Hand-over from my visit to the rental firm. They want a mobile palletizing robot arm, gripper included, to rent to packers with seasonal peaks. A unit moves every few weeks. It gets rough forklift drivers, new operators and little care, so damaged parts must be quick to replace.

The job is closed cartons, up to 600 × 400 mm and 50 kg, from a conveyor to Euro pallets. Carton tops lie between 0.4 and 1.8 m above the floor. The gripper's centre must reach everything from 1.35 to 1.8 m from the turning axis, and swing 140° to either side. They need six cartons a minute, two shifts a day, 250 days a year, for five years. Halls are dry but full of cardboard dust.

The arm may take 1.4 × 1.4 m of floor and weigh 950 kg without its control cabinet, which stands beside it and is quoted separately. Their trucks have forks 125 × 45 mm, 1,200 long, which spread to 1,200 over the outer edges. Floors are C20/25 concrete. Hirers allow drilling, but nothing may stand proud once the unit has gone. Two people with a forklift and hand tools must have it working within a shift.

Supply is 380 V three-phase, 5.5 kVA at most, and air at 6 bar. The firm also owns other grippers, all for the ISO 9409-1-125-6-M10 face. ISO 10218-1 applies, and a trapped person must be freed with the drives off.

We expect 120 a year. Works cost should stay near €17,000 for arm and gripper. We are a plate, tube and machining shop. There is no budget for patterns or moulds, and our mill takes work no taller than 400 mm.

**Design reasoning**

**What the cartons ask of the arm**

1. **Shoulder height and links.** The cup lips hang 465 mm below the wrist pivot, so lips at 0.4 to 1.8 m put the pivot at 0.865 to 2.265 m. I set the shoulder at 1,565, in the middle. The flange axis is 180 ahead of the pivot, so a reach of 1.8 m needs √(1,620² + 700²) = 1,765 mm from shoulder to pivot. Links of 1,000 and 1,080, opened to 153°, give 2,023.

2. **Load cases.** Gripper and wrist are estimated at 27 and 11 kg, so 88 kg hangs at the wrist with a carton. The cases are holding at full reach, 6 × 960 × 250 × 5 = 7.2 million cycles, and an emergency stop on the brakes.

**Keeping the carton level, and the weight low**

3. **Four axes, levelled by rods.** A gantry over a 1.8 m stack won't fit on 1.4 m of floor. A six-axis arm buys two more drives for tilting that cartons never need. Two levelling rods and an elbow link carry the turret's attitude to the wrist, so the flange stays level without a motor.

4. **The elbow is driven from the shoulder.** A crank and drive rod turn the upper arm by its 225 mm tail. A drive at the elbow would put 48 kg there, adding 48 × 9.81 × 1.0 = 470 N m to axis 2.

5. **Pulling gas struts.** Axis 2 would hold about 1,430 N m at worst. Two struts of 1,500 N, on a lever of 175 mm with the arm level, take off 2 × 1,500 × 0.175 = 525. A counterweight for that, on a 0.4 m lever, weighs 134 kg and uses up nearly all the mass in hand. The struts are shortest with the arm 38° forward, so pushing ones would add to the load at full reach.

**Drives**

6. **Two equal shoulder drives.** The servo gives 18.6 × 129 × 0.8 = 1,920 N m, so the reducer's 1,568 decides. Axis 3 holds 88 × 9.81 × 1.08 = 932 N m plus about 80 for the arm. One type for both axes serves cost and the firm's spares.

7. **A hollow waist.** A motor in line with axis 1 would block the cables. A 2 kW servo therefore stands 108 mm off centre and drives a hollow reducer through 24 and 84 teeth: 36.75 × 84/24 = 128.6:1, or 7.7 × 128.6 × 0.8 = 792 N m. The reducer's bearings take 3,920 N m of tilt, and 7,840 for a moment. The arm asks about 2,500 at rest and an estimated 7,000 in an emergency stop.

8. **Axis 4** has a 400 W servo at 81:1, which gives 1.27 × 81 × 0.8 = 82 N m.

**Standing on a hirer's floor**

9. **Anchors, not ballast.** On its feet the robot resists 800 × 9.81 × 0.567 = 4,450 N m, enough to set it up, as the arm at rest asks about 2,500. An emergency stop of both arm axes asks an estimated 8,600, which would need over 1,500 kg. Four M16 drop-in anchors go flush into the floor. Sideways they hold 2 × 12.6 kN × 0.44 m + 7.85 kN × 0.22 m = 12.8 kN m. The screws pass through hollow levelling screws with 3 mm of play all round, for holes drilled by hand.

10. **Bolted fork pockets.** Each is 188 × 108 inside, with 1,070 between centres. Four M12 screws hold each one, so a bent pocket is changed without cutting.

**Structures for a plate shop**

11. **The turret is screwed together.** As a weldment it would be over 500 mm tall and wouldn't go under the mill. Floor and cheeks are each milled lying flat, then screwed together with the walls. Dowels locate the cheeks, and cleats tie the corners.

12. **Arms.** The lower arm is a welded aluminium box with 25 mm side plates, thick enough for bearing seats and threads. The upper arm is a box of 4 mm S355 sheet, tapered to the wrist. Its bottom strip runs on to both bearing tubes, so torsion goes into the tubes. Stress at the arm welds in a loaded swing is estimated at 15 to 20 MPa.

13. **Pivots.** Elbow and wrist run on pairs of taper roller bearings. The drive rod carries 1,010/(0.225 × sin 153°) = 10 kN at rest and 15 kN at rated torque. Its tail bearing is rated at 67 kN static and, being double-row, keeps the rod from rolling. The levelling rods have needle bearings.

**Misuse**

14. **Axes 1 to 3 end on polyurethane.** Axis 4 has no stop: only the controller keeps it within the ±360° that its hose and lead allow. Axis 1 meets a sleeved post. An overrun at full speed bends the post, which comes out with the turret in place. Each servo has a brake. Four buttons behind a key switch release them on a separate 24 V feed. With axis 2 or 3 released the arm sinks under its own weight, so a forklift must hold it up before either button is pressed. When the cabinet is dead, a battery in the pedestal takes over, which the brake board keeps charged. A brake draws up to 1 A, so ten minutes take 0.17 Ah. The battery's 1.2 Ah shrink to about 0.7 at that current and to half of that with age, which still gives 20 minutes. At each station a tap on axis 1's button, with the cabinet off, shows that it has charge.

**Gripper and cables**

15. **48 cups** of 66 N hold 3,168 N against a carton's 490. Each has a self-closing valve, so uncovered cups don't lose the vacuum. The suction valve stays open without power, though the air supply must last. An air tank behind a non-return valve must therefore hold the carton while a pressure switch has the controller set it down; the tank's size has to be worked out from the ejector's consumption. With the drives off nothing can set the carton down, and it falls once the air is spent, so a guard must keep people out from under it. How the guard runs past conveyor and pallets has to be settled with the rental firm.

16. **Cables** rise through a 52 mm tube in axis 1. Four leads go on through the lower arm and past the elbow, then along the upper levelling rod to the wrist, gripped on each side of every joint. Of the nine lines through the waist, all but air and earth have plugs at both ends.

**Making, at 120 a year**

- Pedestal: sawn tube, laser-cut plate and folded skins, welded; the top plate is tapped and reamed afterwards.
- Turret plates and crank: laser-cut S355, with only their seats milled.
- Arms: welded first, then bored, so that weld distortion doesn't reach the bearings.
- Rods: 6061 plate, both eyes bored in one set-up to hold their distance.
- Wrist body: milled from one block.
- Pins, caps and bushes: turned. Waist gears: hobbed and hardened.
- Bought: servos, reducers, bearings, seals, struts, buffers, cups, ejector and valves.

**Assembly and service**

1. Bolt the pedestal to the base plate; add feet and pockets.
2. Build the waist drive on its flange and lower it in from above.
3. Screw the turret together and on to the waist.
4. Lower the lower arm, with the crank, between the cheeks. Push both reducers in from outside, then fit adapters and motors.
5. Add upper arm, drive rod, harness guide, elbow link and lower rod.
6. Pin on the wrist with the upper rod, then the struts.
7. Fit gripper, cables, board, battery and covers. Set each axis to zero with a gauge pin.
8. On site: drill and set four anchors, put the robot down over them, level it, run the hollow screws down to the floor, and tighten the anchor screws.

**Check against the brief**

- Payload 50 kg: met at rest on axes 2 and 3; emergency stops to be tested.
- Reach 1.35 to 1.8 m: met. At both end heights it reaches 2.08 m. At the lowest it comes in to 1.20 m, because the upper arm stops 85° below level.
- Swing 140° each way: met, 160°.
- Six cartons a minute: to be tested; planned moves add up to 8.3 s.
- Five years, two shifts, in dust: not shown. The fatigue of the arm welds and the lives of bearings and reducers over 7.2 million cycles have to be worked out; seals, cup valves and ejector are to be tested in dust.
- Floor 1.4 × 1.4 m: met, 1.27 × 1.26 m.
- Mass 950 kg: about 800 by calculation, to be weighed.
- Forks: met; they fit with their outer edges 1,132 to 1,258 apart.
- Nothing left proud: met.
- Ready within a shift: to be tested.
- Damaged parts quick to replace: pockets and stop post unscrew, and leads unplug; the times are still to be taken.
- 5.5 kVA: not shown. The servos add up to 8.2 kW and don't all peak together, but the two at the shoulder move at once and are rated at 5.8 kW. The draw over a cycle has to be worked out, and the controller must keep it within the supply. Air at 6 bar: to be tested with the ejector.
- ISO 9409-1 face: met. ISO 10218-1: missed so far, since a loss of air can drop the carton and nothing keeps the drives off while the robot is unanchored; the rest is to be assessed. Release with the drives off: provided, from the battery when the cabinet is dead. That adds a part to renew.
- €17,000: not costed, which must be done before release. Plate construction without patterns, equal shoulder drives and rod levelling serve it.

Weak spots: the robot mustn't work unanchored. A switch at each anchor screw must keep the drives off until all four heads are down, so trials at our works need anchors too. It can't feel whether a screw is tight; that takes a torque wrench. How it finds a head that may stand 3 mm off centre, and how it outlasts the forks, has to be worked out. The waist bearing has only about a tenth in hand in an emergency stop, and that on an estimate. The moment has to be worked out with the brakes at their strongest, then measured; above 7,840 N m the braking must be softened. The harness bends to R78 at the elbow, 3.7 times its sleeve's diameter, and to about R50 in its loop to the upper levelling rod; there is little room for more at the elbow. R50 is below the R74 set for the same leads at hub and elbow, so that loop must be lengthened or led another way before release. The stop post is spent after a full-speed overrun.

The model below still lacks the wider harness loop, the anchor switches, the air tank and the guard that keeps people out from under the carton. No robot goes to the rental firm until all four are in.

design.py (build123d, millimetres) builds the pieces and their assembly, and ends with product, the parts list, where each made piece names the folder of its shop programs. Its other words: bodies: what moves as one, the first standing still; joins: how the copies of a body hold; joints: a tree, each at 0 in the pose drawn; loops: pins that close a linkage; couples: gears, screws, belts and cables; cables: drawn only; order: each copy with the way it comes from, and how far; show: about six seconds of the product at work; stands: false if it is held, hung or bolted down; mounted: what a wall, door or bench holds; yearly: how many are made in a year; spec: the ratings, loads, sizes and flows of such a product; drives: what moves each axis; tools: tool points with their payload; tolerances: datums, sizes and fits that matter, by piece. Part 1 of 6:

FILE: design.py
"""Mobile palletizing robot for 50 kg: four axes, three parallelograms, on a pedestal with fork pockets."""
import math
from functools import cache

from build123d import *


# ---------------------------------------------------------------- axes and links
SHOULDER_Z = 1565
LOWER_ARM, UPPER_ARM, TAIL, WRIST_OFFSET = 1000, 1080, 225, 180
LOWER_ANGLE, UPPER_ANGLE = 66, 31                # from +y, as the arm stands
FRONT_LEVER, FRONT_LEVER_ANGLE = 355, 127        # elbow link and wrist horn
REAR_LEVER, REAR_LEVER_ANGLE = 300, 42           # elbow link and turret lug
RATIO_1, RATIO_2, RATIO_4 = 36.75, 129, 81       # reducers
ARM_STOP, CRANK_STOP, OPEN_STOP = 60, 88, 155    # where buffers are met: the lower arm leaning back, the crank raised, the angle between the arms

# ---------------------------------------------------------------- fits and screws
SLIP, RUN, PRESS = 0.02, 0.06, 0.04              # on the shaft's diameter
REGISTER, SNUG, TIGHT = 0.12, 0.02, 0.04         # play of a spigot in a milled bore; grip of a seat on a bearing's ring, and on a taper bearing's cup
SHORT = 0.3                                      # a pin ends short of its seat, so that the cap clamps
LEAD = 0.8                                       # lead-in chamfer
BREAK = 0.3                                      # chamfer on the cut edges that a hand meets
SPOT, SKIM = 2, 1                                # depths to which seats are faced in plate
DOWEL_D, DOWEL_OUT, DOWEL_PLAY = 12, 14, 0.1     # dowels that clock the links on the reducers
ZERO_D, ZERO_R = 8, 165                          # holes for the gauge pin that zeroes an axis
PITCH = {3: 0.5, 4: 0.7, 5: 0.8, 6: 1, 8: 1.25, 10: 1.5, 12: 1.75, 16: 2, 20: 2.5}
TAP_DRILL = {3: 2.5, 4: 3.3, 5: 4.2, 6: 5, 8: 6.8, 10: 8.5, 12: 10.2, 16: 14, 20: 17.5}
CLEAR = {3: 3.4, 4: 4.5, 5: 5.5, 6: 6.6, 8: 9, 10: 11, 12: 13.5, 16: 17.5}
HEAD = {3: 5.5, 4: 7, 5: 8.5, 6: 10, 8: 13, 10: 16, 12: 18, 16: 24}
SINK = {5: 10, 6: 11, 8: 15, 10: 18, 12: 20}     # counterbores
KEY = {3: 2.5, 4: 3, 5: 4, 6: 5, 8: 6, 10: 8, 12: 10, 16: 14}
BUTTON = {4: (7.6, 2.2, 2.5), 5: (9.5, 2.75, 3), 6: (10.5, 3.3, 4), 8: (14, 4.4, 5), 10: (17.5, 5.5, 6)}
G14, G18 = (13.16, 1.337), (9.73, 0.907)         # ISO 228 pipe threads: major diameter, pitch
CORD, SEAT_W, SEAT_H = 3, 4, 2.3                 # O-rings and their corner seats
LIP_GRIP = 0.6                                   # a shaft seal's lip is smaller than its shaft


def polar(r, angle):
    return r * math.cos(math.radians(angle)), r * math.sin(math.radians(angle))


def circle_of(d, count, start=0):
    return [polar(d / 2, start + 360 * k / count) for k in range(count)]


def mirrored(*points):
    return [(sx * x, sy * y) for x, y in points for sx in (1, -1)[:2 if x else 1] for sy in (1, -1)[:2 if y else 1]]


# ---------------------------------------------------------------- base and pedestal
BASE_W, BASE_L, BASE_T, BASE_Z = 860, 1070, 20, 20
BASE_TOP = BASE_Z + BASE_T
POCKET_W, POCKET_H, POCKET_L, POCKET_WALL, POCKET_R = 200, 120, 175, 6, 9
POCKET_X, POCKET_Y = 435, 442                    # inner wall, middle
FOOT_X, FOOT_Y, FOOT_D, FOOT_SOLE = 570, 585, 90, 3
TONGUE_W, EAR_W, TONGUE_R = 120, 90, 40          # they carry the feet
FEET = mirrored((FOOT_X, POCKET_Y), (0, FOOT_Y))
ANCHORS = mirrored((220, 490))                   # at each station; with the weight they hold 13,000 N m, 1.5 times a stop of both arm axes on the brakes
PACKER_D, PACKER_PITCH, PACKER_H, PACKER_FOOT, PACKER_KEY = 33, 2, 35, (60, 8), 22    # hollow levelling screws, which leave the anchor screws 3 each way
ANCHOR_M, ANCHOR_WASHER = 16, (17, 45, 6)        # DIN 6340
ANCHOR_Z = BASE_TOP + ANCHOR_WASHER[2]
POCKET_FOOT_W, POCKET_FOOT_T, POCKET_GUSSET_T = 95, 12, 10
POCKET_BOLTS = [(-x, y) for x in (28, 72) for y in (55, -55)]
POCKET_HOLES = mirrored(*[(POCKET_X + x, POCKET_Y + y) for x, y in POCKET_BOLTS])
PEDESTAL_W, PEDESTAL_L, PEDESTAL_TOP = 740, 670, 1050
SKIN_T, SKIN_R, SKIN_SEAM = 2, 2, 310
FRAME_W, FRAME_L = PEDESTAL_W - 2 * SKIN_T, PEDESTAL_L - 2 * SKIN_T
FOOT_FLANGE_W, FOOT_FLANGE_L, FOOT_FLANGE_T = 780, 700, 12
FOOT_OPENING = (440, 370)
FOOT_BOLTS = mirrored((250, 215), (250, 0), (0, 215))
FRAME_Z = BASE_TOP + FOOT_FLANGE_T
POST, RAIL_H, TUBE_WALL, TUBE_R, TOP_T = 80, 60, 5, 7.5, 20
POST_L = PEDESTAL_TOP - TOP_T - FRAME_Z
POST_X, POST_Y = (FRAME_W - POST) / 2, (FRAME_L - POST) / 2
SKIN_H = PEDESTAL_TOP - FRAME_Z
PANEL_W, PANEL_H, PANEL_Z, PANEL_GAP, PANEL_LIP = 524, 864, 535, 3, 18
PANEL_SILL, PANEL_HOOK = 0.5, 18                 # gap under the panel; the flange that hooks behind the front rail
PANEL_SCREWS = mirrored((246, 402))
SKIN_SCREWS = [(315, 80 + 300 * k) for k in range(4)]
STRIP_W, STRIP_T = 58, 6
STRIP_L, STRIP_X = POST_L - RAIL_H, POST_X - POST / 2 - STRIP_W / 2
HANDLE_W, HANDLE_H, HANDLE_X, HANDLE_Z = 120, 42, 162, 658
HANDLE_CUT = (110, 32)
COVER, COVER_Y, COVER_Z, COVER_OPENING = 180, -105, 266, 140
COVER_SCREWS = mirrored((80, 80))
COVER_FRAME = 200
BRACKET_W, BRACKET_DEPTH, BRACKET_SPAN, BRACKET_FOOT, BRACKET_T = 120, 50, 146, 24, 3
BOARD_W, BOARD_H, BOARD_T, STANDOFF = 116, 90, 1.6, 8
BOARD_HOLES, POWER_SOCKET_Y, SIGNAL_SOCKET_Y = mirrored((53, 40)), 15, -21
PLUG_D, PLUGS = 14, [(242, 822), (242, 790)]
TOP_PLUG_D, TOP_PLUG_AT = 60, (115, 235)
INLET_Z, POWER_INLET_X, SIGNAL_INLET_X, AIR_INLET_X = 250, 120, 0, -110
POWER_INLET_D, SIGNAL_INLET_D, AIR_INLET_D = 50, 40, 20
BUTTON_D, BUTTONS = 19, [(x, 400) for x in (180, 135, 90, 45, 225)]        # brake release: four buttons and their key switch
SOCKET_PLATE_W, SOCKET_PLATE_H, SOCKET_PLATE_Y, SOCKET_H = 500, 140, 110, 105    # where the leads that rise through axis 1 plug in
POWER_LEADS, SIGNAL_LEADS = (150, 105, 60), (15, -20, -55, -90)            # their sockets' places
POWER_LEAD, SIGNAL_LEAD, SOCKET_NUT, SOCKET_OUT = (23, 20), (12, 16), 5, 12    # threads for the plug and in the plate
KEY_SOCKET, CELL_HOLDER = (-44, -8), (-26, -26)  # on the board
CELL_PEGS = [(-6, 2.75), (6, 49.23)]             # Keystone 2460, for one AA cell
PEDESTAL_EARTH, TURRET_EARTH, LUG_T, LUG_REACH = (130, 270), (120, 15), 1, 26
BATTERY, BATTERY_FOOT, BATTERY_AT = (96, 106, 108), (140, 60, 4), (130, -240)    # releases the brakes when the cabinet is dead
BATTERY_SCREWS = [(BATTERY_AT[0] + x, BATTERY_AT[1]) for x in (60, -60)]

# ---------------------------------------------------------------- axis 1
FLANGE, FLANGE_T, FLANGE_BORE = 400, 25, 186
FLANGE_BOLTS = mirrored((165, 165), (165, 55))
FLANGE_DOWELS, ZERO_1_AT = [(165, -110), (-165, -110)], (-110, 110)
FLANGE_TOP = PEDESTAL_TOP + FLANGE_T
RING_Z = FLANGE_TOP - SKIM
RING_D, RING_H, RING_BORE, RING_REGISTER, RING_SPIGOT_H = 250, 51, 176, 190, 6
FILL_ANGLE, VENT_1_Z = 45, 62.5                  # grease goes in at the ring, and out over the reducer's upper bearing
CASE_1_Z, CASE_1_H, OUTPUT_1_H = RING_Z + RING_H, 70, 25
OUTPUT_1_Z, OUTPUT_1_DOWEL = CASE_1_Z + CASE_1_H + OUTPUT_1_H, (83, 0)
CASE_1_BOLTS, OUTPUT_1_BOLTS = circle_of(220, 8, 22.5), circle_of(166, 12, 15)
OUTPUT_1_SPIGOT, INPUT_1_D, INPUT_1_BORE = 130, 100, 70
MODULE, GEAR_TEETH, PINION_TEETH, GEAR_W, BACKLASH = 2, 84, 24, 14, 0.08
MOTOR_1_Y = MODULE * (GEAR_TEETH + PINION_TEETH) / 2
GEAR_Z, GEAR_REGISTER, GEAR_BOLTS = PEDESTAL_TOP + 2, 3, circle_of(85, 6)
PINION_HUB_D, PINION_HUB_H = 42, 20
LOBE_D, LOBE_DEPTH = 60, 18
MOTOR_PLATE_T, MOTOR_PLATE_R, MOTOR_PLATE_END = 25, 128, 186
MOTOR_PLATE_BOLTS = [*[polar(114, a) for a in (0, 180, 225, 270, 315)], (88, 150), (-88, 150)]
MOTOR_PLATE_DOWELS, DOWEL_HOLE = [(100, 95), (-100, 95)], 8.03
CABLE_TUBE_D, CABLE_TUBE_BORE, CABLE_TUBE_L = 60, 52, 206
TUBE_LEADS = list(zip(circle_of(34, 8), (7, 8, 7, 12, 7, 5, 10, 12))) + [((0, 0), 5)]    # place and diameter of each cable in the tube
DRAIN_AT = (66, -30)
STOP_D, STOP_H, STOP_Y, STOP_SLEEVE_D = 36, 135, -162, 56    # 8 are left under the turret, and 6 lift the spigot clear
STOP_FOOT_D, STOP_FOOT_W, STOP_FOOT_H, STOP_BOLTS = 92, 72, 20, mirrored((30, 22))
DOG, DOG_Y, DOG_SEAT, DOG_BOLTS = (45, 40, 35), 150, 4, mirrored((11, 0))
DOG_BOLTS_Y = 143

# ---------------------------------------------------------------- turret and shoulder drives
TURRET_W, TURRET_L, TURRET_T, TURRET_TOP, WALL_T = 340, 350, 25, 1742, 20
TURRET_Z = OUTPUT_1_Z - SPOT
FLOOR_TOP = TURRET_Z + TURRET_T
CHEEK_IN, CHEEK_OUT = TURRET_W / 2 - TURRET_T, TURRET_W / 2
# The turret is screwed and dowelled from plates that are each machined flat, since a weldment would be too tall for the mill
CHEEK_Z, CHEEK_X, WALL_HALF = FLOOR_TOP - SKIM, CHEEK_IN + TURRET_T / 2, CHEEK_IN - 0.3
CHEEK_BOLTS = mirrored((CHEEK_X, 35), (CHEEK_X, 115), (CHEEK_X, 155))    # 6 x 35 kN keep a cheek shut up to 12,000 N m; a stop on the brake asks 5,000
CHEEK_DOWELS, WALL_BOLT_Y, WALL_BOLTS_X = mirrored((CHEEK_X, 75)), 164, (-115, -45, 45, 115)
WALL_BOLTS = [(x, s * WALL_BOLT_Y) for s in (1, -1) for x in WALL_BOLTS_X]
CLEAT, CLEAT_L, CLEAT_Z, TO_CHEEK, TO_WALL = 30, 100, {-1: 70, 1: 5}, (15, 85), (35, 65)    # in the four corners: heights at the front and the rear, and of their screws
CLEAT_X, CLEAT_Y = CHEEK_IN - CLEAT / 2, TURRET_L / 2 - WALL_T - CLEAT / 2
SUNK = {8: 9, 10: 11}                            # depth of the counterbores for flush heads
WINDOW_Y, WINDOW_Z, WINDOW = -78, 1315, (42, 78)
WINDOW_LEADS = ((4, 12), (22, 7))                # height over the window's middle and diameter: power, encoder
FRONT_H, STEP_H, NOTCH_H, STEP_X, NOTCH_X = 237, 159, 71, 102, 48
REAR_H = 110
CHEEK_HOLE, CHEEK_HOLE_D = (130, 150), 16
FLOOR_DRAINS, FLOOR_DRAIN_D = [(110, -110), (-110, -110), (80, 130)], 9
PAD = (52, 36, 35)
PAD_X, PAD_PITCH, PAD_AHEAD, PAD_SEAT = 74, 26, 4, 13
REAR_PAD_H = 135                                 # inside the front wall, for the lower arm's heel
BAR, BAR_H, BAR_L, BUFFER_D, BUFFER_H, BUFFER_X, BUFFER_Y = 40, 60, 110, 40, 25, 123, 150    # the crank's stop bar and its two buffers
BAR_BOLTS, BAR_DOWELS = [(55, -15), (55, -45)], [(15, -46), (92, -46)]    # from its front end and its top
GUIDE_X, GUIDE_W, GUIDE_T, GUIDE_R, GUIDE_RISE, GUIDE_LEAN, GUIDE_NOSE = -45, 40, 6, 10, 45, 30, 72    # aims the harness down into the hub
GUIDE_BOLTS, GUIDE_CLAMP_Z = (55, 95), -40       # over the floor; over the shoulder axis
CASE_D, CASE_FLANGE_D, CASE_FLANGE_T, CASE_END, OUTPUT_D, OUTPUT_X = 240, 296, 24, 214, 200, 128
CASE_BOLTS, CASE_X = circle_of(272, 12, 15), CHEEK_OUT - SPOT
OUTPUT_BOLTS, OUTPUT_DOWEL, OUTPUT_REGISTER, OUTPUT_SEAT = circle_of(150, 9), (-75, 0), 60, 203
ADAPTER_D, ADAPTER_X, ADAPTER_END, ADAPTER_WEB, ADAPTER_BORE = 310, 171, 232, 16, 150
GREASE_X, GREASE_R = ADAPTER_END - ADAPTER_WEB + 5, 96
ADAPTER_NECK_D, MOTOR_X = 232, 286
PLUG_POWER, PLUG_ENCODER, PLUG_LOW, LOW_SOCKET_H = 30, 22, 17, 5    # the sockets' threads
# frame, length, encoder cap (d, h), spigot, bolt circle, bolt, flange, shaft (d, l), key (w, h), rotor bearings, places of the power and encoder sockets
SERVO_180 = dict(frame=180, length=178, cap=(90, 30), spigot=114.3, pcd=200, bolt=12, flange=18, shaft=(35, 70), key=(10, 8), bearing=(35, 72, 17), sockets=(68, 160))
SERVO_130 = dict(frame=130, length=200, cap=(80, 26), spigot=110, pcd=145, bolt=8, flange=12, shaft=(22, 40), key=(6, 6), bearing=(25, 52, 15), sockets=(76, 180))
SERVO_60 = dict(frame=60, length=98, cap=(44, 2), spigot=50, pcd=70, bolt=5, flange=7, shaft=(14, 30), key=(5, 5), bearing=(15, 32, 9), sockets=(48, 76))
EYE_AT, EYE_COLLAR, EYE_THREAD = (-32, 72), 20, 13    # the shoulder servo's eyebolt: across and along its socket side
# inside the reducers: main bearings and their lower faces, seal and its face, eccentric, posts through the discs
WAIST_CORE = dict(bearing=(156, 200, 18), at=(5, 44), seal=((184, 200, 7), 63), eccentric=110, posts=(circle_of(138, 6), 16))
SHOULDER_CORE = dict(bearing=(180, 220, 16), at=(155, 197), seal=((200, 220, 8), 146), eccentric=60, posts=(OUTPUT_BOLTS, 22))
WRIST_CORE = dict(bearing=(80, 105, 10), at=(-47, -12), seal=((90, 105, 7), -55), eccentric=30, posts=(circle_of(58, 6), 12))

# ---------------------------------------------------------------- lower arm, crank and struts
ARM_X, ARM_T, ARM_R, HUB_R, FRONT_BLEND, REAR_BLEND = 98, 25, 68, 155, 120, 60
ARM_IN = ARM_X - ARM_T
SIDE_WINDOWS, SIDE_WINDOW = (287, 470, 653), (92, 56, 14)
WEB_T, WEB_Y, DRUM_R, DRUM_BLEND, DRUM_END = 10, 58, 150, 120, 180
WEB_WINDOWS, WEB_WINDOW = (265, 405, 545, 685), (60, 50, 7)
# Under the fork both webs turn in and a plate closes the box, so that no weld ends there. At the hub the rear web runs out in two tails.
# A loaded swing at the rated torque of axis 1 leaves 15 MPa at the welds, which with their ground toes they bear seven million times.
WEB_END, WEB_SLOPE, WEB_BEND, WEB_GAP = 790, 25, 80, (-5, 39)
REAR_WEB_START, WEB_TAIL, WEB_TOE = 170, 135, 3
CLAMP, CLAMP_RISE = (24, 38, 46), 28             # for the harness
WEB_CLAMP_AT, SIDE_CLAMP_AT = (400, 45), (562, 0)    # its clamps on the rear web and on the left plate
HARNESS_LEADS = [((3.7, 4.3), 8), ((-4.3, 4.6), 7), ((-7.2, -1.3), 5), ((0, -4.8), 10)]    # place and diameter in every clamp and grommet: power, encoder, valve, air
BRAID_D = 21                                     # the braided sleeve round them, where they flex; they lie within 19.7
GROMMET_D, GROMMET_LIP = 32, 2                   # its hole passes the leads' plugs
HEEL_R, FINGER_R, FINGER_W, ROOT_R = 232, 168, 40, 12    # the lower arm's heel and the crank's finger, which meet the buffers
CRANK_T, CRANK_EYE, CRANK_PIN_D, CRANK_PIN_SPIGOT = 25, 42, 64, 25
CRANK_PIN_BOLTS, CRANK_SLEEVE = circle_of(46, 6), (84, 30, 66)         # the pin's buffer sleeve: diameter, length, place
CRANK_X = OUTPUT_X + SKIM - CRANK_T
SPIGOT_H, BUSH_OUT = 5, 2                        # the forks' bushes slide in their bores, and take up the welded width
STRUT_FOOT, STRUT_AT = (-120, 153), 835          # from the shoulder axis; along the lower arm
STRUT_NEAR, STRUT_FAR, STRUT_EYE, STRUT_PIN_D, STRUT_SEAT_D = 132, -183, 20, 16, 20
STRUT_D, STRUT_ROD_D, STRUT_NECK, STRUT_BODY, STRUT_TIP, STRUT_FLOAT = 45, 20, 75, 455, 95, 0.4
STUD_AF, STUD_THREAD, STRUT_CAP_SINK = 32, 21, 10

# ---------------------------------------------------------------- bearings: bore, outside, width
B3205, B6211, B22205 = (25, 52, 20.6), (55, 100, 21), (25, 52, 23)
N4904, N5006, RING_BACK = (20, 37, 18), (30, 55, 34), 0.5    # their outer rings stand back from the inner ones
THRUST_WASHER = (26.2, 44, 1.5)
T32008, T32006 = (40, 68, 19, 14.5), (30, 55, 17, 13)
ELBOW_SEAL, WRIST_SEAL, TUBE_SEAL = (50, 68, 8), (40, 55, 7), (60, 80, 8)
CIRCLIP = {52: (55, 2, 2.15), 55: (58, 2, 2.15)}    # DIN 472: groove, ring, groove width
JOURNAL_CLIP = (52, 2, 2.15, 4.5, 5)             # DIN 471 for 55: groove, ring, groove width, land beyond it, the ring's height
CAP_D, CAP_T, SMALL_CAP_D, WRIST_CAP_D, ELBOW_CAP_D, ELBOW_CAP_T = 44, 5, 34, 56, 86, 8
ELBOW_CAP_BOLTS = circle_of(66, 4, 45)

# ---------------------------------------------------------------- upper arm (x from the elbow toward the tail)
SHELL_T, ELBOW_HALF, WRIST_HALF, TAPER_FROM, TAPER_TO = 4, 68, 43, -250, -950
TAIL_R, NOSE_R, STRIP_IN = 70, 56, 1
CREST, NOSE = (-94, 174, 40), (-1012, 103, 60)
BELLY = [(-985, -16, 90), (-290, -18, 200), (-130, -72, 200)]
BELLY_SHORT, BELLY_TURN = 8, 40                  # the bottom strip turns in short of the belly's last bend, clear of the harness, on this radius
ELBOW_TUBE_D, ELBOW_TUBE_X, ELBOW_SEAT_X, ELBOW_TUBE_BORE = 90, 71, 40, 60
WRIST_TUBE_D, WRIST_TUBE_X, WRIST_SEAT_X, WRIST_TUBE_BORE = 75, 46, 20, 48
BOSS_D, BOSS_IN, BOSS_OUT, TAIL_BUSH_D = 56, 58, 70, 38
HARNESS_HOLE, ELBOW_CLAMP_AT, ELBOW_CLAMP_ANGLE = (-300, 60), (-215, 63), 205
ARM_PLUG = (-15, 116)

# ---------------------------------------------------------------- rods and elbow link
DRIVE_ROD_X, DRIVE_ROD_T, DRIVE_ROD_H, DRIVE_EYE, DRIVE_SHOULDER, TAIL_SHOULDER, DRIVE_SET = 16, 40, 50, 38, 8.5, 2, 18
ROD_T, ROD_H, ROD_EYE, ROD_SHOULDER, ROD_SET, ROD_GAP = 20, 30, 34, 1.5, 39, 2
ROD_COLLAR = ROD_GAP + ROD_SHOULDER - RING_BACK    # from a plate or cap to the bearing's inner ring
LOWER_ROD_SET = 20                               # clears the reducer's output with the arm on its pads
UPPER_ROD_X, LOWER_ROD_X, LINK_X, HORN_X = -78, -143, -121, -56    # their -x faces
PIN_COLLAR, SLEEVE_D = 26, 32
LINK_HUB_R, LINK_EYE, LINK_HOLLOW = 62, 32, (66, 382, -190)
LINK_RELIEF = (246, -20, -150)                   # clears the long stud with the lower arm deep in its pads
HUB_D, HUB_FLANGE_D, HUB_FLANGE_T, HUB_IN, HUB_OUT, HUB_SHOULDER = 66, 100, 8, 7, 43, 4
HUB_BOLTS = circle_of(84, 6)
NUT_D, NUT_OUT, NUT_T, NUT_PITCH = 35, 52, 8, 1.5    # DIN 981 KM 7, set with thread lock through the elbow link's bore
SLEEVE_OUT, TIES_ON_ROD, TIES_ON_HORN, TIE_W, TIE_PAIR = 36, (200, 432, 664, 896), (92, 175, 235), 9, 18

# ---------------------------------------------------------------- wrist (from axis 4, at the reducer's seat)
WRIST_R, WRIST_H, WRIST_BACK, PIVOT_Z, EAR_IN, EAR_T, EAR_FROM, FORK_R = 76, 48, 112, 54, 48, 15, 84, 11
MOTOR_POCKET, MOTOR_4_Z, WRIST_GREASE_AT, DRAIN_4_Z = 64, 16, (44, 0), -47.5
HORN_FRONT, HORN_BACK, HORN_BAR, HORN_FOOT = -90, 80, (122, 158), (40, 30)
HORN_BOLTS, HORN_DOWELS = (-77, 68), (-59, 50)
LUG_EDGE, HOSE_CLAMP_AT, HOSE_CLAMP = -12, (-30, 20), (36, 24, 20)    # the body's front lug, and the clamp on it
CASE_4_D, CASE_4_FLANGE_D, CASE_4_FLANGE_T, CASE_4_H, CASE_4_SPIGOT, OUTPUT_4_Z = 122, 145, 12, 56, 100, -66
CASE_4_BOLTS, OUTPUT_4_BOLTS, OUTPUT_4_REGISTER = circle_of(134, 16, 11.25), circle_of(58, 6, 30), 36
TOOL_D, TOOL_T, TOOL_HUB_D, TOOL_HUB_H, TOOL_PILOT, TOOL_PIN = 160, 14, 110, 7, 80, 10    # ISO 9409-1-125-6-M10
TOOL_BOLTS, TOOL_PIN_AT = circle_of(125, 6), polar(62.5, 90)
TOOL_Z = OUTPUT_4_Z - TOOL_HUB_H - TOOL_T
OUTPUT_4_DOWEL, OUTPUT_4_DOWEL_D, ZERO_4_AT = (45, 0), 6, (0, TOOL_D / 2)

# ---------------------------------------------------------------- gripper
COLUMN_D, COLUMN_WALL, COLUMN_L, COLUMN_T = 100, 4, 162, 12
COLUMN_FOOT_Z = TOOL_Z - COLUMN_T - COLUMN_L - COLUMN_T
COLUMN_FOOT, SHELF = (210, 140), (62, -112)
COLUMN_HOLE_D, COLUMN_HOLE_Z, COLUMN_HOLE_ANGLE = 25, 26, 10
HOSE_IN, HOSE_OUT = (90, 80), (180, 80)          # angle and height at which the hose and the valve's lead enter and leave the column
GLAND_D, GLAND_PITCH, GLAND_H, GLAND_LEADS, GLAND_BOSS = 25, 1.5, 26, [((0, 3.25), 10), ((0, -5.75), 5)], (32, 12)
LID_CLIPS, LID_CLIP = [(35, 120, 90), (-110, 120, 90), (-165, 60, 180)], (28, 12, 14)    # place and angle
COLUMN_BOLTS = mirrored((90, 20))
GUSSET, GUSSET_T, GUSSET_ANGLES = (46, 110), 6, (35, 145, 215, 325)
EJECTOR, EJECTOR_END, PORT_D = (220, 130, 43), 10, 25
EJECTOR_END_BOLTS = mirrored((56, 12))
LID_W, LID_L, LID_T, GASKET_T, MANIFOLD_T = 430, 370, 12, 1, 22
EJECTOR_Z = COLUMN_FOOT_Z - EJECTOR[2]
LID_Z = EJECTOR_Z - GASKET_T - LID_T
MANIFOLD_Z = LID_Z - GASKET_T - MANIFOLD_T
CUP_COLUMNS, CUP_ROWS, CUP_PITCH_X, CUP_PITCH_Y, CUP_D, CUP_H, CUP_HEX = 8, 6, 52, 60, 50, 53, 6
CUPS = [((i - (CUP_COLUMNS - 1) / 2) * CUP_PITCH_X, (j - (CUP_ROWS - 1) / 2) * CUP_PITCH_Y) for i in range(CUP_COLUMNS) for j in range(CUP_ROWS)]
CHANNEL_W, CHANNEL_DEPTH = 22, 9
LID_SCREWS = mirrored((204, 174), (68, 174), (204, 60), (68, 120))
EJECTOR_BOLTS = mirrored((60, CUP_PITCH_Y / 2))
VALVE, VALVE_AT, VALVE_PITCH = (96, 36, 55), (-42, -90), 72
VALVE_BOLTS = [(VALVE_AT[0] + s * VALVE_PITCH / 2, VALVE_AT[1]) for s in (1, -1)]
COIL, COIL_SOCKETS = (36, 30, 22), [(-8, 13), (8, 13)]    # sockets for its lead and for the switch's
FILTER_AT, FILTER_D, FILTER_H = (34, VALVE_AT[1]), 40, 112
FILTER_IN, FILTER_OUT, VALVE_PORTS = 96, 28, (14, 42)    # heights of the air ports
SWITCH_AT, SWITCH_H, BLOW_OFF_AT = (176, 1.5 * CUP_PITCH_Y), 40, (150, 2.5 * CUP_PITCH_Y)

UP, DOWN = (Align.CENTER, Align.CENTER, Align.MIN), (Align.CENTER, Align.CENTER, Align.MAX)


# ================================================================ sketches and features
def filled(edges):
    face = Face(Wire(edges))
    return face if face.normal_at().Z > 0 else -face


def outline(corners):
    """A face through corners (x, y) or (x, y, radius)."""
    ends, edges = [], []
    for before, corner, after in zip(corners[-1:] + corners, corners, corners[1:] + corners[:1]):
        p, r = Vector(corner[:2]), corner[2] if len(corner) > 2 else 0
        a, b = (Vector(before[:2]) - p).normalized(), (Vector(after[:2]) - p).normalized()
        half = math.radians(a.get_angle(b)) / 2
        reach = r / math.tan(half)
        ends.append((p + a * reach, p + (a + b).normalized() * (r / math.sin(half) - r) if r else None, p + b * reach))
    for (start, middle, end), following in zip(ends, ends[1:] + ends[:1]):
        if middle is not None:
            edges.append(Edge.make_three_point_arc(start, middle, end))
        if (following[0] - end).length > 1e-6:
            edges.append(Edge.make_line(end, following[0]))
    return filled(edges)


def tangent(a, b):
    """The direction, in radians, of the normal where a belt runs from circle a to circle b."""
    dx, dy = b[0] - a[0], b[1] - a[1]
    return math.atan2(dy, dx) - math.acos(max(-1, min(1, (a[2] - b[2]) / math.hypot(dx, dy))))


def on(circle, angle):
    return Vector(circle[0] + circle[2] * math.cos(angle), circle[1] + circle[2] * math.sin(angle))


def belt(circles):
    """A face inside a belt that runs anticlockwise round circles (x, y, r); a negative r is a hollow."""
    edges = []
    for before, circle, after in zip(circles[-1:] + circles, circles, circles[1:] + circles[:1]):
        start, end = tangent(before, circle), tangent(circle, after)
        sweep = (end - start) % math.tau if circle[2] > 0 else -((start - end) % math.tau)
        if circle[2]:
            edges.append(Edge.make_three_point_arc(on(circle, start), on(circle, start + sweep / 2), on(circle, end)))
        if (on(after, end) - on(circle, end)).length > 1e-3:
            edges.append(Edge.make_line(on(circle, end), on(after, end)))
    return filled(edges)


def blend(radius, half, r):
    """How far along a bar of that half width a hollow of radius r lies, to meet a boss at the origin."""
    return math.sqrt((radius + r) ** 2 - (half + r) ** 2) + 1e-3


def strip(path, t):
    """The section of bent sheet that lies left of path; a corner (x, y, r) is a bend of inside radius r."""
    near, far = [], []
    for k, corner in enumerate(path):
        p = Vector(corner[:2])
        a = (p - Vector(path[k - 1][:2])).normalized() if k else (Vector(path[1][:2]) - p).normalized()
        b = (Vector(path[k + 1][:2]) - p).normalized() if k + 1 < len(path) else a
        left = Vector(-a.Y - b.Y, a.X + b.X) * (t / (1 + a.dot(b)))
        r, turns_left = corner[2] if len(corner) > 2 else 0, a.cross(b).Z > 0
        near.append((p.X, p.Y, r and r + t * turns_left))
        far.append((p.X + left.X, p.Y + left.Y, r and r + t * (not turns_left)))
    return outline(near + far[::-1])


def half_section(corners):
    """The half section of a turned piece from corners (diameter, z), (diameter, z, chamfer) or (diameter, z, -radius)."""
    corners = [c for c, before in zip(corners, corners[-1:] + corners) if c != before]
    flat, points = [(c[0] / 2, c[1]) for c in corners], []
    for before, corner, after, given in zip(flat[-1:] + flat, flat, flat[1:] + flat[:1], corners):
        p, by = Vector(corner), given[2] if len(given) > 2 else 0
        points += [tuple(p + (Vector(q) - p).normalized() * by)[:2] for q in (before, after)] if by > 0 else [(*corner, -by)]
    return Plane.XZ * outline(points)


def gear_outline(teeth):
    """Involute teeth of 20 degrees, the first one on +x."""
    pitch = MODULE * teeth / 2
    base, tip, root = pitch * math.cos(math.radians(20)), pitch + MODULE, pitch - 1.25 * MODULE
    involute = lambda r: math.tan(math.acos(min(1, base / r))) - math.acos(min(1, base / r))
    half = lambda r: math.degrees((math.pi * MODULE / 2 - BACKLASH) / (2 * pitch) + involute(pitch) - involute(r))
    radii, edges = [max(base, root) + (tip - max(base, root)) * k / 4 for k in range(5)], []
    for k in range(teeth):
        middle, step = 360 * k / teeth, 360 / teeth
        for side in (-1, 1):
            edges.append(Edge.make_spline([Vector(polar(r, middle + side * half(r))) for r in radii]))
            if base > root:
                edges.append(Edge.make_line(polar(root, middle + side * half(root)), polar(base, middle + side * half(root))))
        edges.append(Edge.make_three_point_arc(*[polar(tip, middle + s * half(tip)) for s in (-1, 0, 1)]))
        edges.append(Edge.make_three_point_arc(*[polar(root, middle + a) for a in (half(root), step / 2, step - half(root))]))
    return filled(edges)


def top(z):
    return Plane.XY.offset(z)


def under(z):
    """The plane at z seen from below; its y is the piece's -y."""
    return Plane((0, 0, z), x_dir=(1, 0, 0), z_dir=(0, 0, -1))


def holes(face, points, d, depth=None):
    """Holes into a face; on a face that looks down, points are still the piece's x and y."""
    with Locations(face), Locations(*[(x, -y if face.z_dir.Z < -0.5 else y) for x, y in points]):
        if depth:
            Cylinder(d / 2, depth, align=DOWN, mode=Mode.SUBTRACT)
        else:
            Hole(d / 2)


def break_edges(part, t):
    """Chamfers the outline and the windows on both faces of a plate or bent sheet of thickness t, but no round hole."""
    rims = [face for face in part.faces() if any(abs(edge.length - t) < 0.01 for edge in face.edges())]
    sides = [face for face in part.faces() if face not in rims]
    cut = [face for face in rims if not any(edge.is_closed for edge in face.edges())]
    on_sides = {edge for side in sides for edge in side.edges()}
    chamfer([edge for face in cut for edge in face.edges() if edge in on_sides], BREAK)


def deburred(blank, t):
    with BuildPart() as sheet:
        add(blank)
        break_edges(sheet, t)
    return sheet.part


def tapped(face, points, m, depth=None):
    holes(face, points, m, depth)
    if depth:
        holes(face, points, TAP_DRILL[m], depth + 3 * PITCH[m])


def seats(face, points, d, depth=None):
    """Fitting holes with a lead-in."""
    holes(face, points, d, depth)
    with Locations(face), Locations(*[(x, -y if face.z_dir.Z < -0.5 else y) for x, y in points]):
        Cone(d / 2, d / 2 + LEAD, LEAD, align=DOWN, mode=Mode.SUBTRACT)


def o_ring_seat(face, d, at=(0, 0)):
    """In the mouth of a spigot's bore."""
    holes(face, [at], d + 2 * SEAT_W, SEAT_H)


def counterbored(face, points, m, depth):
    holes(face, points, CLEAR[m])
    holes(face, points, SINK[m], depth)


def grease_port(face, depth):
    """For a plug M8."""
    holes(face, CENTRE, 8, 12)
    holes(face, CENTRE, TAP_DRILL[8], depth)


def blend_roots(sketch, hub_r):
    """Rounds the corners where a heel or finger leaves the back of its hub."""
    fillet([v for v in sketch.vertices() if abs(math.hypot(v.X, v.Y) - hub_r) < 0.01 and v.X < 0], ROOT_R)


def bearing_eye(points, t, bearing, shoulder):
    """A bearing's seat with its shoulder at the bottom and a circlip groove above it."""
    groove, _, width = CIRCLIP[bearing[1]]
    holes(top(t), points, bearing[1] - 6)
    seats(top(t), points, bearing[1] - SNUG, t - shoulder)
    holes(top(shoulder + bearing[2] + width), points, groove, width)


def outer_sizes(bearing):
    return *bearing[:2], bearing[2] - 2 * RING_BACK


def lower_edge(y, t):
    """The edge at y that a plate of thickness t stands on, along its middle; x is the plate's."""
    return Plane((0, y, t / 2), x_dir=(1, 0, 0), z_dir=(0, -1, 0))


CENTRE = [(0, 0)]
FRONT_PIN, REAR_PIN = polar(FRONT_LEVER, FRONT_LEVER_ANGLE), polar(REAR_LEVER, REAR_LEVER_ANGLE)
HORN_PIN = (WRIST_OFFSET + FRONT_PIN[0], PIVOT_Z + FRONT_PIN[1])


def servo_bolts(servo, y=0):
    return [(px, py + y) for px, py in circle_of(servo["pcd"], 4, 45)]


# ================================================================ base and pedestal
def base_plate():
    with BuildPart() as plate:
        with BuildSketch():
            RectangleRounded(BASE_W, BASE_L, 10)
            with Locations(*mirrored((0, POCKET_Y))):    # tongues under the pockets
                RectangleRounded(2 * (FOOT_X + TONGUE_R), TONGUE_W, TONGUE_R)
            RectangleRounded(EAR_W, 2 * (FOOT_Y + TONGUE_R), TONGUE_R)    # ears
        extrude(amount=BASE_T)
        tapped(top(BASE_T), POCKET_HOLES, 12)
        tapped(top(BASE_T), FEET, 20)
        holes(top(BASE_T), FOOT_BOLTS, CLEAR[12])
        tapped(top(BASE_T), ANCHORS, PACKER_D)
    return plate.part


def make_base_plate():
    with BuildPart() as plate:
        add(base_plate())
        chamfer(plate.faces().filter_by(Plane.XY).edges(), BREAK)
    return plate.part


def box_tube(w, h, wall, r, length):
    with BuildPart() as tube:
        with BuildSketch():
            RectangleRounded(w, h, r)
            RectangleRounded(w - 2 * wall, h - 2 * wall, r - wall, mode=Mode.SUBTRACT)
        extrude(amount=length / 2, both=True)
    return tube.part


def make_fork_pocket():
    with BuildPart() as pocket:
        add(box_tube(POCKET_W, POCKET_H, POCKET_WALL, POCKET_R, POCKET_L))
        chamfer(pocket.faces().filter_by(Plane.XY).edges(), BREAK)
    return pocket.part


def make_pocket_foot():
    with BuildPart() as foot:
        extrude(outline([(0, -POCKET_L / 2), (0, POCKET_L / 2), (-POCKET_FOOT_W, POCKET_L / 2, 25), (-POCKET_FOOT_W, -POCKET_L / 2, 25)]), POCKET_FOOT_T)
        holes(top(POCKET_FOOT_T), POCKET_BOLTS, CLEAR[12])
    return foot.part


def make_pocket_gusset():
    w, h = POCKET_FOOT_W - 10, POCKET_H - POCKET_FOOT_T - POCKET_R
    with BuildPart() as gusset:
        extrude(outline([(0, 0), (0, h), (-20, h, 10), (-w, 15, 10), (-w, 0)]), POCKET_GUSSET_T)
    return gusset.part


def make_foot_flange():
    with BuildPart() as flange:
        with BuildSketch():
            RectangleRounded(FOOT_FLANGE_W, FOOT_FLANGE_L, 8)
            RectangleRounded(*FOOT_OPENING, 30, mode=Mode.SUBTRACT)
        extrude(amount=FOOT_FLANGE_T)
        break_edges(flange, FOOT_FLANGE_T)
        tapped(top(FOOT_FLANGE_T), FOOT_BOLTS, 12)
        tapped(top(FOOT_FLANGE_T), [PEDESTAL_EARTH, *BATTERY_SCREWS], 6)
    return flange.part


def make_post():
    return box_tube(POST, POST, TUBE_WALL, TUBE_R, POST_L)


def make_tapped_post():
    with BuildPart() as post:
        add(make_post())
        holes(Plane.YZ.offset(POST / 2), [(y - POST_Y, z - FRAME_Z - POST_L / 2) for y, z in SKIN_SCREWS], 5, TUBE_WALL)
    return post.part


def make_long_rail():
    return box_tube(POST, RAIL_H, TUBE_WALL, TUBE_R, FRAME_W - 2 * POST)


def make_short_rail():
    return box_tube(POST, RAIL_H, TUBE_WALL, TUBE_R, FRAME_L - 2 * POST)


def motor_plate_outline(room=0):
    r = MOTOR_PLATE_R + room
    return belt([(0, 0, r), *[(s * (MOTOR_PLATE_R - 50), MOTOR_PLATE_END - 30, 30 + room) for s in (1, -1)]])


def make_top_plate():
    with BuildPart() as plate:
        with BuildSketch():
            RectangleRounded(FRAME_W, FRAME_L, 4)
            add(motor_plate_outline(room=5), mode=Mode.SUBTRACT)
        extrude(amount=TOP_T)
        tapped(top(TOP_T), FLANGE_BOLTS, 16)
        holes(top(TOP_T), FLANGE_DOWELS, DOWEL_D)
        holes(top(TOP_T), [TOP_PLUG_AT], TOP_PLUG_D)
    return plate.part


def make_socket_plate():
    half = [(SOCKET_PLATE_W / 2, 0), (SOCKET_PLATE_W / 2, 40, 10), (SOCKET_PLATE_W / 2 - 70, SOCKET_PLATE_H, 10)]
    with BuildPart() as plate:
        extrude(outline(half + [(-x, *rest) for x, *rest in half[::-1]]), STRIP_T)
        for places, (_, m) in ((POWER_LEADS, POWER_LEAD), (SIGNAL_LEADS, SIGNAL_LEAD)):
            tapped(top(STRIP_T), [(x, SOCKET_H) for x in places], m)
    return plate.part


SIDE_SKIN_PATH = [(SKIN_SEAM - PEDESTAL_W / 2, -PEDESTAL_L / 2), (0, -PEDESTAL_L / 2, SKIN_R), (0, PEDESTAL_L / 2, SKIN_R), (SKIN_SEAM - PEDESTAL_W / 2, PEDESTAL_L / 2)]


def left_skin():
    with BuildPart() as skin:
        extrude(strip(SIDE_SKIN_PATH, SKIN_T), SKIN_H)
    return skin.part


def make_left_skin():
    return deburred(left_skin(), SKIN_T)


def right_skin():
    with BuildPart() as skin:
        add(left_skin())
        with BuildSketch(Plane.YZ):
            with Locations((COVER_Y, COVER_Z - FRAME_Z)):
                RectangleRounded(COVER_OPENING, COVER_OPENING, 8)
                with Locations(*COVER_SCREWS):
                    Circle(CLEAR[6] / 2)
            with Locations(*[(y, z - FRAME_Z) for y, z in PLUGS]):
                Circle(PLUG_D / 2)
            with Locations(*[(y, z - FRAME_Z) for y, z in SKIN_SCREWS]):
                Circle(7 / 2)
        extrude(amount=-SKIN_T, mode=Mode.SUBTRACT)
    return skin.part


def make_right_skin():
    return deburred(right_skin(), SKIN_T)


def make_front_skin():
    with BuildPart() as skin:
        with BuildSketch():
            Rectangle(2 * SKIN_SEAM - 2, SKIN_H, align=(Align.CENTER, Align.MIN))
            with Locations((0, PANEL_Z - FRAME_Z + (PANEL_GAP - PANEL_SILL) / 2)):
                RectangleRounded(PANEL_W + 2 * PANEL_GAP, PANEL_H + PANEL_GAP + PANEL_SILL, 3, mode=Mode.SUBTRACT)
        extrude(amount=SKIN_T)
        break_edges(skin, SKIN_T)
    return skin.part


def make_rear_skin():
    with BuildPart() as skin:
        with BuildSketch():
            Rectangle(2 * SKIN_SEAM - 2, SKIN_H, align=(Align.CENTER, Align.MIN))
        extrude(amount=SKIN_T)
        break_edges(skin, SKIN_T)
        for x, d in ((POWER_INLET_X, POWER_INLET_D), (SIGNAL_INLET_X, SIGNAL_INLET_D), (AIR_INLET_X, AIR_INLET_D)):
            holes(top(SKIN_T), [(x, INLET_Z - FRAME_Z)], d + 0.5)
        holes(top(SKIN_T), [(x, z - FRAME_Z) for x, z in BUTTONS], BUTTON_D + 0.5)
    return skin.part


STRIP_HOLES = [(x - STRIP_X, PANEL_Z + z - FRAME_Z) for x, z in PANEL_SCREWS if x > 0]


def make_panel_strip():
    with BuildPart() as bar:
        Box(STRIP_W, STRIP_L, STRIP_T, align=(Align.CENTER, Align.MIN, Align.MIN))
        tapped(top(STRIP_T), STRIP_HOLES, 6)
    return bar.part


HOOK_Y = SKIN_T + POST + 2
PANEL_PATH = [(-PANEL_H / 2, PANEL_LIP), (-PANEL_H / 2, 0, SKIN_R), (PANEL_H / 2, 0, SKIN_R), (PANEL_H / 2, HOOK_Y, SKIN_R), (PANEL_H / 2 + PANEL_HOOK, HOOK_Y)]
LIP_W = 2 * (STRIP_X - STRIP_W / 2) - 10


def access_panel():
    """x upward, y into the pedestal. Unscrewed, it stands on its lower lip and hooks behind the front rail with its upper one."""
    relief = 2 * SKIN_T + SKIN_R + 2
    with BuildPart() as panel:
        extrude(strip(PANEL_PATH, SKIN_T), PANEL_W / 2, both=True)
        with BuildSketch(Plane.XZ.offset(1)):
            with Locations(*mirrored((PANEL_H / 2 + PANEL_HOOK, PANEL_W / 2))):
                Rectangle(2 * (relief + PANEL_HOOK), PANEL_W - LIP_W)
            with Locations(*[(HANDLE_Z - PANEL_Z, s * HANDLE_X) for s in (1, -1)]):
                RectangleRounded(*HANDLE_CUT[::-1], 3)
            with Locations(*[(z, x) for x, z in PANEL_SCREWS]):
                Circle(8 / 2)
        extrude(amount=-HOOK_Y - SKIN_T - 2, mode=Mode.SUBTRACT)
    return panel.part


def make_access_panel():
    return deburred(access_panel(), SKIN_T)


def make_cover_frame():
    with BuildPart() as frame:
        with BuildSketch():
            RectangleRounded(COVER_FRAME, COVER_FRAME, 8)
            RectangleRounded(COVER_OPENING, COVER_OPENING, 8, mode=Mode.SUBTRACT)
        extrude(amount=STRIP_T)
        tapped(top(STRIP_T), COVER_SCREWS, 5)
    return frame.part


def make_service_cover():
    with BuildPart() as cover:
        with BuildSketch():
            RectangleRounded(COVER, COVER, 6)
        extrude(amount=SKIN_T)
        holes(top(SKIN_T), COVER_SCREWS, CLEAR[5] + 0.5)
    return cover.part


BRACKET_HALF = [(BRACKET_SPAN / 2, -BRACKET_T, BRACKET_T), (BRACKET_SPAN / 2, BRACKET_DEPTH - BRACKET_T, BRACKET_T), (BRACKET_SPAN / 2 + BRACKET_FOOT, BRACKET_DEPTH - BRACKET_T)]
BRACKET_PATH = [(-x, *rest) for x, *rest in BRACKET_HALF[::-1]] + BRACKET_HALF


def make_board_bracket():
    with BuildPart() as bracket:
        extrude(strip(BRACKET_PATH, BRACKET_T), BRACKET_W / 2, both=True)
        tapped(Plane.ZX, BOARD_HOLES, 3)
    return bracket.part


def make_brake_board():
    with BuildPart() as board:
        Box(BOARD_W, BOARD_H, BOARD_T, align=UP)
        holes(top(BOARD_T), BOARD_HOLES, 3.2)
        holes(top(BOARD_T), [(CELL_HOLDER[0] + x, CELL_HOLDER[1] + y) for x, y in CELL_PEGS], 2.6)
    return board.part

# ================================================================ axis 1
def make_base_flange():
    with BuildPart() as flange:
        with BuildSketch():
            RectangleRounded(FLANGE, FLANGE, 12)
        extrude(amount=FLANGE_T)
        break_edges(flange, FLANGE_T)
        holes(top(FLANGE_T), CENTRE, FLANGE_BORE)
        holes(top(FLANGE_T), CENTRE, RING_D + 0.5, SKIM)
        o_ring_seat(top(FLANGE_T - SKIM), FLANGE_BORE)
        with BuildSketch():    # room for the pinion
            SlotCenterPoint((0, MOTOR_1_Y - LOBE_D / 2), (0, MOTOR_1_Y), LOBE_D)
        extrude(amount=LOBE_DEPTH, mode=Mode.SUBTRACT)
        holes(top(FLANGE_T), FLANGE_BOLTS, CLEAR[16])
        counterbored(under(0), CASE_1_BOLTS, 12, 13)
        tapped(under(0), MOTOR_PLATE_BOLTS, 8, 14)
        holes(under(0), MOTOR_PLATE_DOWELS, 8, 12)
        holes(under(0), FLANGE_DOWELS, DOWEL_D + 2 * DOWEL_PLAY, 12)
        holes(top(FLANGE_T), [ZERO_1_AT], ZERO_D, 12)
        seats(top(FLANGE_T), [(0, STOP_Y)], STOP_D, SPIGOT_H + 1)
        tapped(top(FLANGE_T), [(x, STOP_Y + y) for x, y in STOP_BOLTS], 10)
    return flange.part


def make_reducer_ring():
    with BuildPart() as ring:
        revolve(half_section([(RING_BORE, -RING_SPIGOT_H), (FLANGE_BORE - REGISTER, -RING_SPIGOT_H, LEAD), (FLANGE_BORE - REGISTER, 0), (RING_D, 0, 1), (RING_D, RING_H, 1),
                              (RING_REGISTER, RING_H), (RING_REGISTER, RING_H - 6), (RING_BORE, RING_H - 6)]), Axis.Z)
        o_ring_seat(top(RING_H), RING_REGISTER)
        holes(top(RING_H), CASE_1_BOLTS, CLEAR[12])
        grease_port(Plane.YZ.offset(RING_D / 2).shift_origin((RING_D / 2, 0, RING_H / 2)), (RING_D - RING_BORE) / 2 + 2)
    return ring.part


def make_motor_plate():
    with BuildPart() as plate:
        extrude(motor_plate_outline(), MOTOR_PLATE_T)
        holes(under(0), CENTRE, CABLE_TUBE_D + 4)
        seats(under(0), CENTRE, TUBE_SEAL[1], TUBE_SEAL[2])
        holes(under(0), [(0, MOTOR_1_Y)], SERVO_130["spigot"])
        o_ring_seat(under(0), SERVO_130["spigot"], (0, MOTOR_1_Y))
        tapped(under(0), [DRAIN_AT], 8)
        tapped(under(0), servo_bolts(SERVO_130, MOTOR_1_Y), 8, 16)
        holes(under(0), MOTOR_PLATE_BOLTS, CLEAR[8])
        holes(under(0), MOTOR_PLATE_DOWELS, DOWEL_HOLE)
    return plate.part


def make_centre_gear():
    with BuildPart() as gear:
        extrude(gear_outline(GEAR_TEETH), GEAR_W)
        holes(top(GEAR_W), CENTRE, INPUT_1_BORE)
        holes(top(GEAR_W), CENTRE, INPUT_1_D, GEAR_REGISTER)
        counterbored(under(0), GEAR_BOLTS, 5, 5.5)
    return gear.part


def keyway(servo, z, length):
    (d, _), (w, h) = servo["shaft"], servo["key"]
    with Locations((0, 0, z)):
        Box(d / 2 + h / 2 - 0.2, w, length, align=(Align.MIN, Align.CENTER, Align.MIN), mode=Mode.SUBTRACT)


def make_pinion():
    with BuildPart() as pinion:
        extrude(gear_outline(PINION_TEETH), GEAR_W)
        Cylinder(PINION_HUB_D / 2, PINION_HUB_H, align=DOWN)
        holes(top(GEAR_W), CENTRE, SERVO_130["shaft"][0])
        keyway(SERVO_130, -PINION_HUB_H, PINION_HUB_H + GEAR_W)
        holes(Plane.ZX.offset(PINION_HUB_D / 2), [(-PINION_HUB_H / 2, 0)], 6, PINION_HUB_D / 2)
    return pinion.part


def make_cable_tube():
    d, collar = CABLE_TUBE_D, CABLE_TUBE_D + 5
    with BuildPart() as tube:
        revolve(half_section([(CABLE_TUBE_BORE, -CABLE_TUBE_L, 1), (d - 0.1, -CABLE_TUBE_L, 1.5), (d - 0.1, -30), (d + PRESS, -29), (d + PRESS, 0),
                              (collar, 0), (collar, 4, LEAD), (CABLE_TUBE_BORE, 4, 1.5)]), Axis.Z)
    return tube.part


def make_stop_post():
    """It stays straight under the drive's peak torque. An overrun at full speed, reach and load (750 J) bends it by 13 degrees at 26 to 37 kN.
    It is renewed under the turret: its screws stand clear of the sleeve and yield to an angled key, and it lifts off its spigot and comes out forward."""
    spigot = STOP_D - REGISTER
    with BuildPart() as post:
        revolve(half_section([(0, -SPIGOT_H), (spigot, -SPIGOT_H, LEAD), (spigot, 0), (STOP_FOOT_D, 0, 0.5), (STOP_FOOT_D, STOP_FOOT_H, 0.5), (STOP_D, STOP_FOOT_H, -2),
                              (STOP_D, STOP_H, 2), (0, STOP_H)]), Axis.Z)
        Box(STOP_FOOT_D, STOP_FOOT_W, 3 * STOP_H, mode=Mode.INTERSECT)
        holes(top(STOP_FOOT_H), STOP_BOLTS, CLEAR[10])
    return post.part


def make_stop_dog():
    with BuildPart() as dog:
        Box(*DOG, align=DOWN)
        tapped(top(0), [(x, DOG_BOLTS_Y - DOG_Y) for x, _ in DOG_BOLTS], 12)
    return dog.part


# ================================================================ turret
DOG_GROOVE = outline([(s * (DOG[0] + 0.2) / 2, *rest) for s, *rest in ((1, DOG_Y - 30, 9), (1, TURRET_L), (-1, TURRET_L), (-1, DOG_Y - 30, 9))])
DOG_HOLES = [(x, DOG_BOLTS_Y) for x, _ in DOG_BOLTS]


def make_turret_floor():
    with BuildPart() as floor:
        with BuildSketch():
            RectangleRounded(TURRET_W, TURRET_L, 3)
        extrude(amount=TURRET_T)
        break_edges(floor, TURRET_T)
        holes(under(0), CENTRE, RING_D, SPOT)
        seats(under(SPOT), CENTRE, OUTPUT_1_SPIGOT)
        holes(top(TURRET_T), OUTPUT_1_BOLTS, CLEAR[12])
        with BuildSketch(top(TURRET_T)), Locations(*mirrored((CHEEK_X, 0))):    # rebates for the cheeks
            Rectangle(TURRET_T, TURRET_L)
        extrude(amount=-SKIM, mode=Mode.SUBTRACT)
        extrude(DOG_GROOVE, DOG_SEAT, mode=Mode.SUBTRACT)
        holes(top(TURRET_T), DOG_HOLES, CLEAR[12])
        counterbored(under(0), CHEEK_BOLTS, 10, SUNK[10])
        counterbored(under(0), WALL_BOLTS, 8, SUNK[8])
        holes(top(TURRET_T), [OUTPUT_1_DOWEL, *CHEEK_DOWELS], DOWEL_D)
        holes(top(TURRET_T), [ZERO_1_AT], ZERO_D)
        holes(top(TURRET_T), FLOOR_DRAINS, FLOOR_DRAIN_D)
        tapped(top(TURRET_T), [TURRET_EARTH], 6)
    return floor.part


def cheek(lug):
    """About the shoulder axis; x to the rear, y upward."""
    half, low, high = TURRET_L / 2, CHEEK_Z - SHOULDER_Z, TURRET_TOP - SHOULDER_Z
    (x, y), r = REAR_PIN, LINK_EYE
    rear = [(half, y - 130, 30), (x + r, y - 26, 30), (x + r, y + r, r), (x - 26, y + r, 30), (x - 70, high, 30)] if lug else [(half, high, 16)]
    with BuildPart() as plate:
        with BuildSketch():
            add(outline([(-half, low), (half, low), *rear, (STRUT_FOOT[0] + 36, high, 40), (STRUT_FOOT[0], high + 8, 40), (STRUT_FOOT[0] - 32, high, 30), (-half, high, 12)]))
            with Locations((-WINDOW_Y if lug else WINDOW_Y, WINDOW_Z - SHOULDER_Z)):
                RectangleRounded(*WINDOW, 8, mode=Mode.SUBTRACT)
        extrude(amount=TURRET_T)
        break_edges(plate, TURRET_T)
        holes(under(0) if lug else top(TURRET_T), CENTRE, CASE_FLANGE_D + 2, SPOT)
        seats(under(SPOT) if lug else top(TURRET_T - SPOT), CENTRE, CASE_D)
        holes(top(TURRET_T), [CHEEK_HOLE], CHEEK_HOLE_D)
        holes(top(TURRET_T), [(0, ZERO_R) if lug else (ZERO_R, 0)], ZERO_D)    # the lower arm upright; the crank level
        tapped(top(TURRET_T), CASE_BOLTS, 12)
        chamfer(plate.edges(Select.LAST).filter_by(GeomType.CIRCLE).group_by(Axis.Z)[-1 if lug else 0], BREAK)    # where the taps come out
        holes(top(TURRET_T), [STRUT_FOOT], STRUT_SEAT_D)
        holes(top(TURRET_T), [STRUT_FOOT], SMALL_CAP_D + 1, STRUT_CAP_SINK)
        chamfer(plate.edges(Select.LAST).filter_by(GeomType.CIRCLE).group_by(Axis.Z)[-1], BREAK)
        tapped(lower_edge(low, TURRET_T), [(y, 0) for x, y in CHEEK_BOLTS if x > 0], 10, 24)
        holes(lower_edge(low, TURRET_T), [(y, 0) for x, y in CHEEK_DOWELS if x > 0], DOWEL_D, DOWEL_OUT + 2)
        tapped(top(TURRET_T) if lug else under(0), [(s * CLEAT_Y, FLOOR_TOP + z + h - SHOULDER_Z) for s, z in CLEAT_Z.items() for h in TO_CHEEK], 8, 12)
        if lug:
            seats(under(0), [REAR_PIN], PIN_COLLAR)
        else:
            bar = lambda points: [(BAR_Y + y, BAR_TOP + z - SHOULDER_Z) for y, z in points]
            tapped(under(0), bar(BAR_BOLTS), 10, 14)
            holes(under(0), bar(BAR_DOWELS), DOWEL_D, DOWEL_OUT + 2)
    return plate.part


def make_right_cheek():
    return cheek(lug=False)


def make_left_cheek():
    return cheek(lug=True)


PAD_BOLTS = [s * (PAD_X + k * PAD_PITCH / 2) for s in (1, -1) for k in (1, -1)]
REAR_PAD_BOLTS = [(x, REAR_PAD_H - PAD_AHEAD) for x in PAD_BOLTS[:2]]


def wall_fixings(end):
    """For the floor's screws and the cleats'; z = 0 is the front wall's inner face and the rear wall's outer one."""
    off = end * (TURRET_L / 2 - WALL_T / 2 - WALL_BOLT_Y)
    tapped(lower_edge(0, WALL_T), [(x, off) for x in WALL_BOLTS_X], 8, 16)
    tapped(top(WALL_T) if end > 0 else under(0), [(s * CLEAT_X, CLEAT_Z[end] + h) for s in (1, -1) for h in TO_WALL], 8, 12)


def make_front_wall():
    half = [(WALL_HALF, 0), (WALL_HALF, FRONT_H), (STEP_X, FRONT_H, 3), (STEP_X, STEP_H, 1), (NOTCH_X, STEP_H, 2), (NOTCH_X, NOTCH_H, 8)]
    with BuildPart() as wall:
        extrude(outline(half + [(-x, *rest) for x, *rest in half[::-1]]), WALL_T)
        break_edges(wall, WALL_T)
        tapped(Plane.ZX.offset(STEP_H), [(WALL_T / 2, x) for x in PAD_BOLTS], 6, 14)
        tapped(under(0), REAR_PAD_BOLTS, 6, 14)
        wall_fixings(-1)
    return wall.part


def make_rear_wall():
    with BuildPart() as wall:
        Box(2 * WALL_HALF, REAR_H, WALL_T, align=(Align.CENTER, Align.MIN, Align.MIN))
        break_edges(wall, WALL_T)
        tapped(top(WALL_T), [(GUIDE_X, h) for h in GUIDE_BOLTS], 8)
        wall_fixings(1)
    return wall.part


def make_turret_cleat():
    with BuildPart() as cleat:
        Box(CLEAT, CLEAT, CLEAT_L, align=UP)
        holes(Plane.YZ, [(0, h) for h in TO_CHEEK], CLEAR[8])
        holes(Plane.XZ, [(0, h) for h in TO_WALL], CLEAR[8])
    return cleat.part


BAR_Y, BAR_TOP = TURRET_L / 2 - BAR_L, SHOULDER_Z - OUTPUT_D / 2 - BUFFER_H
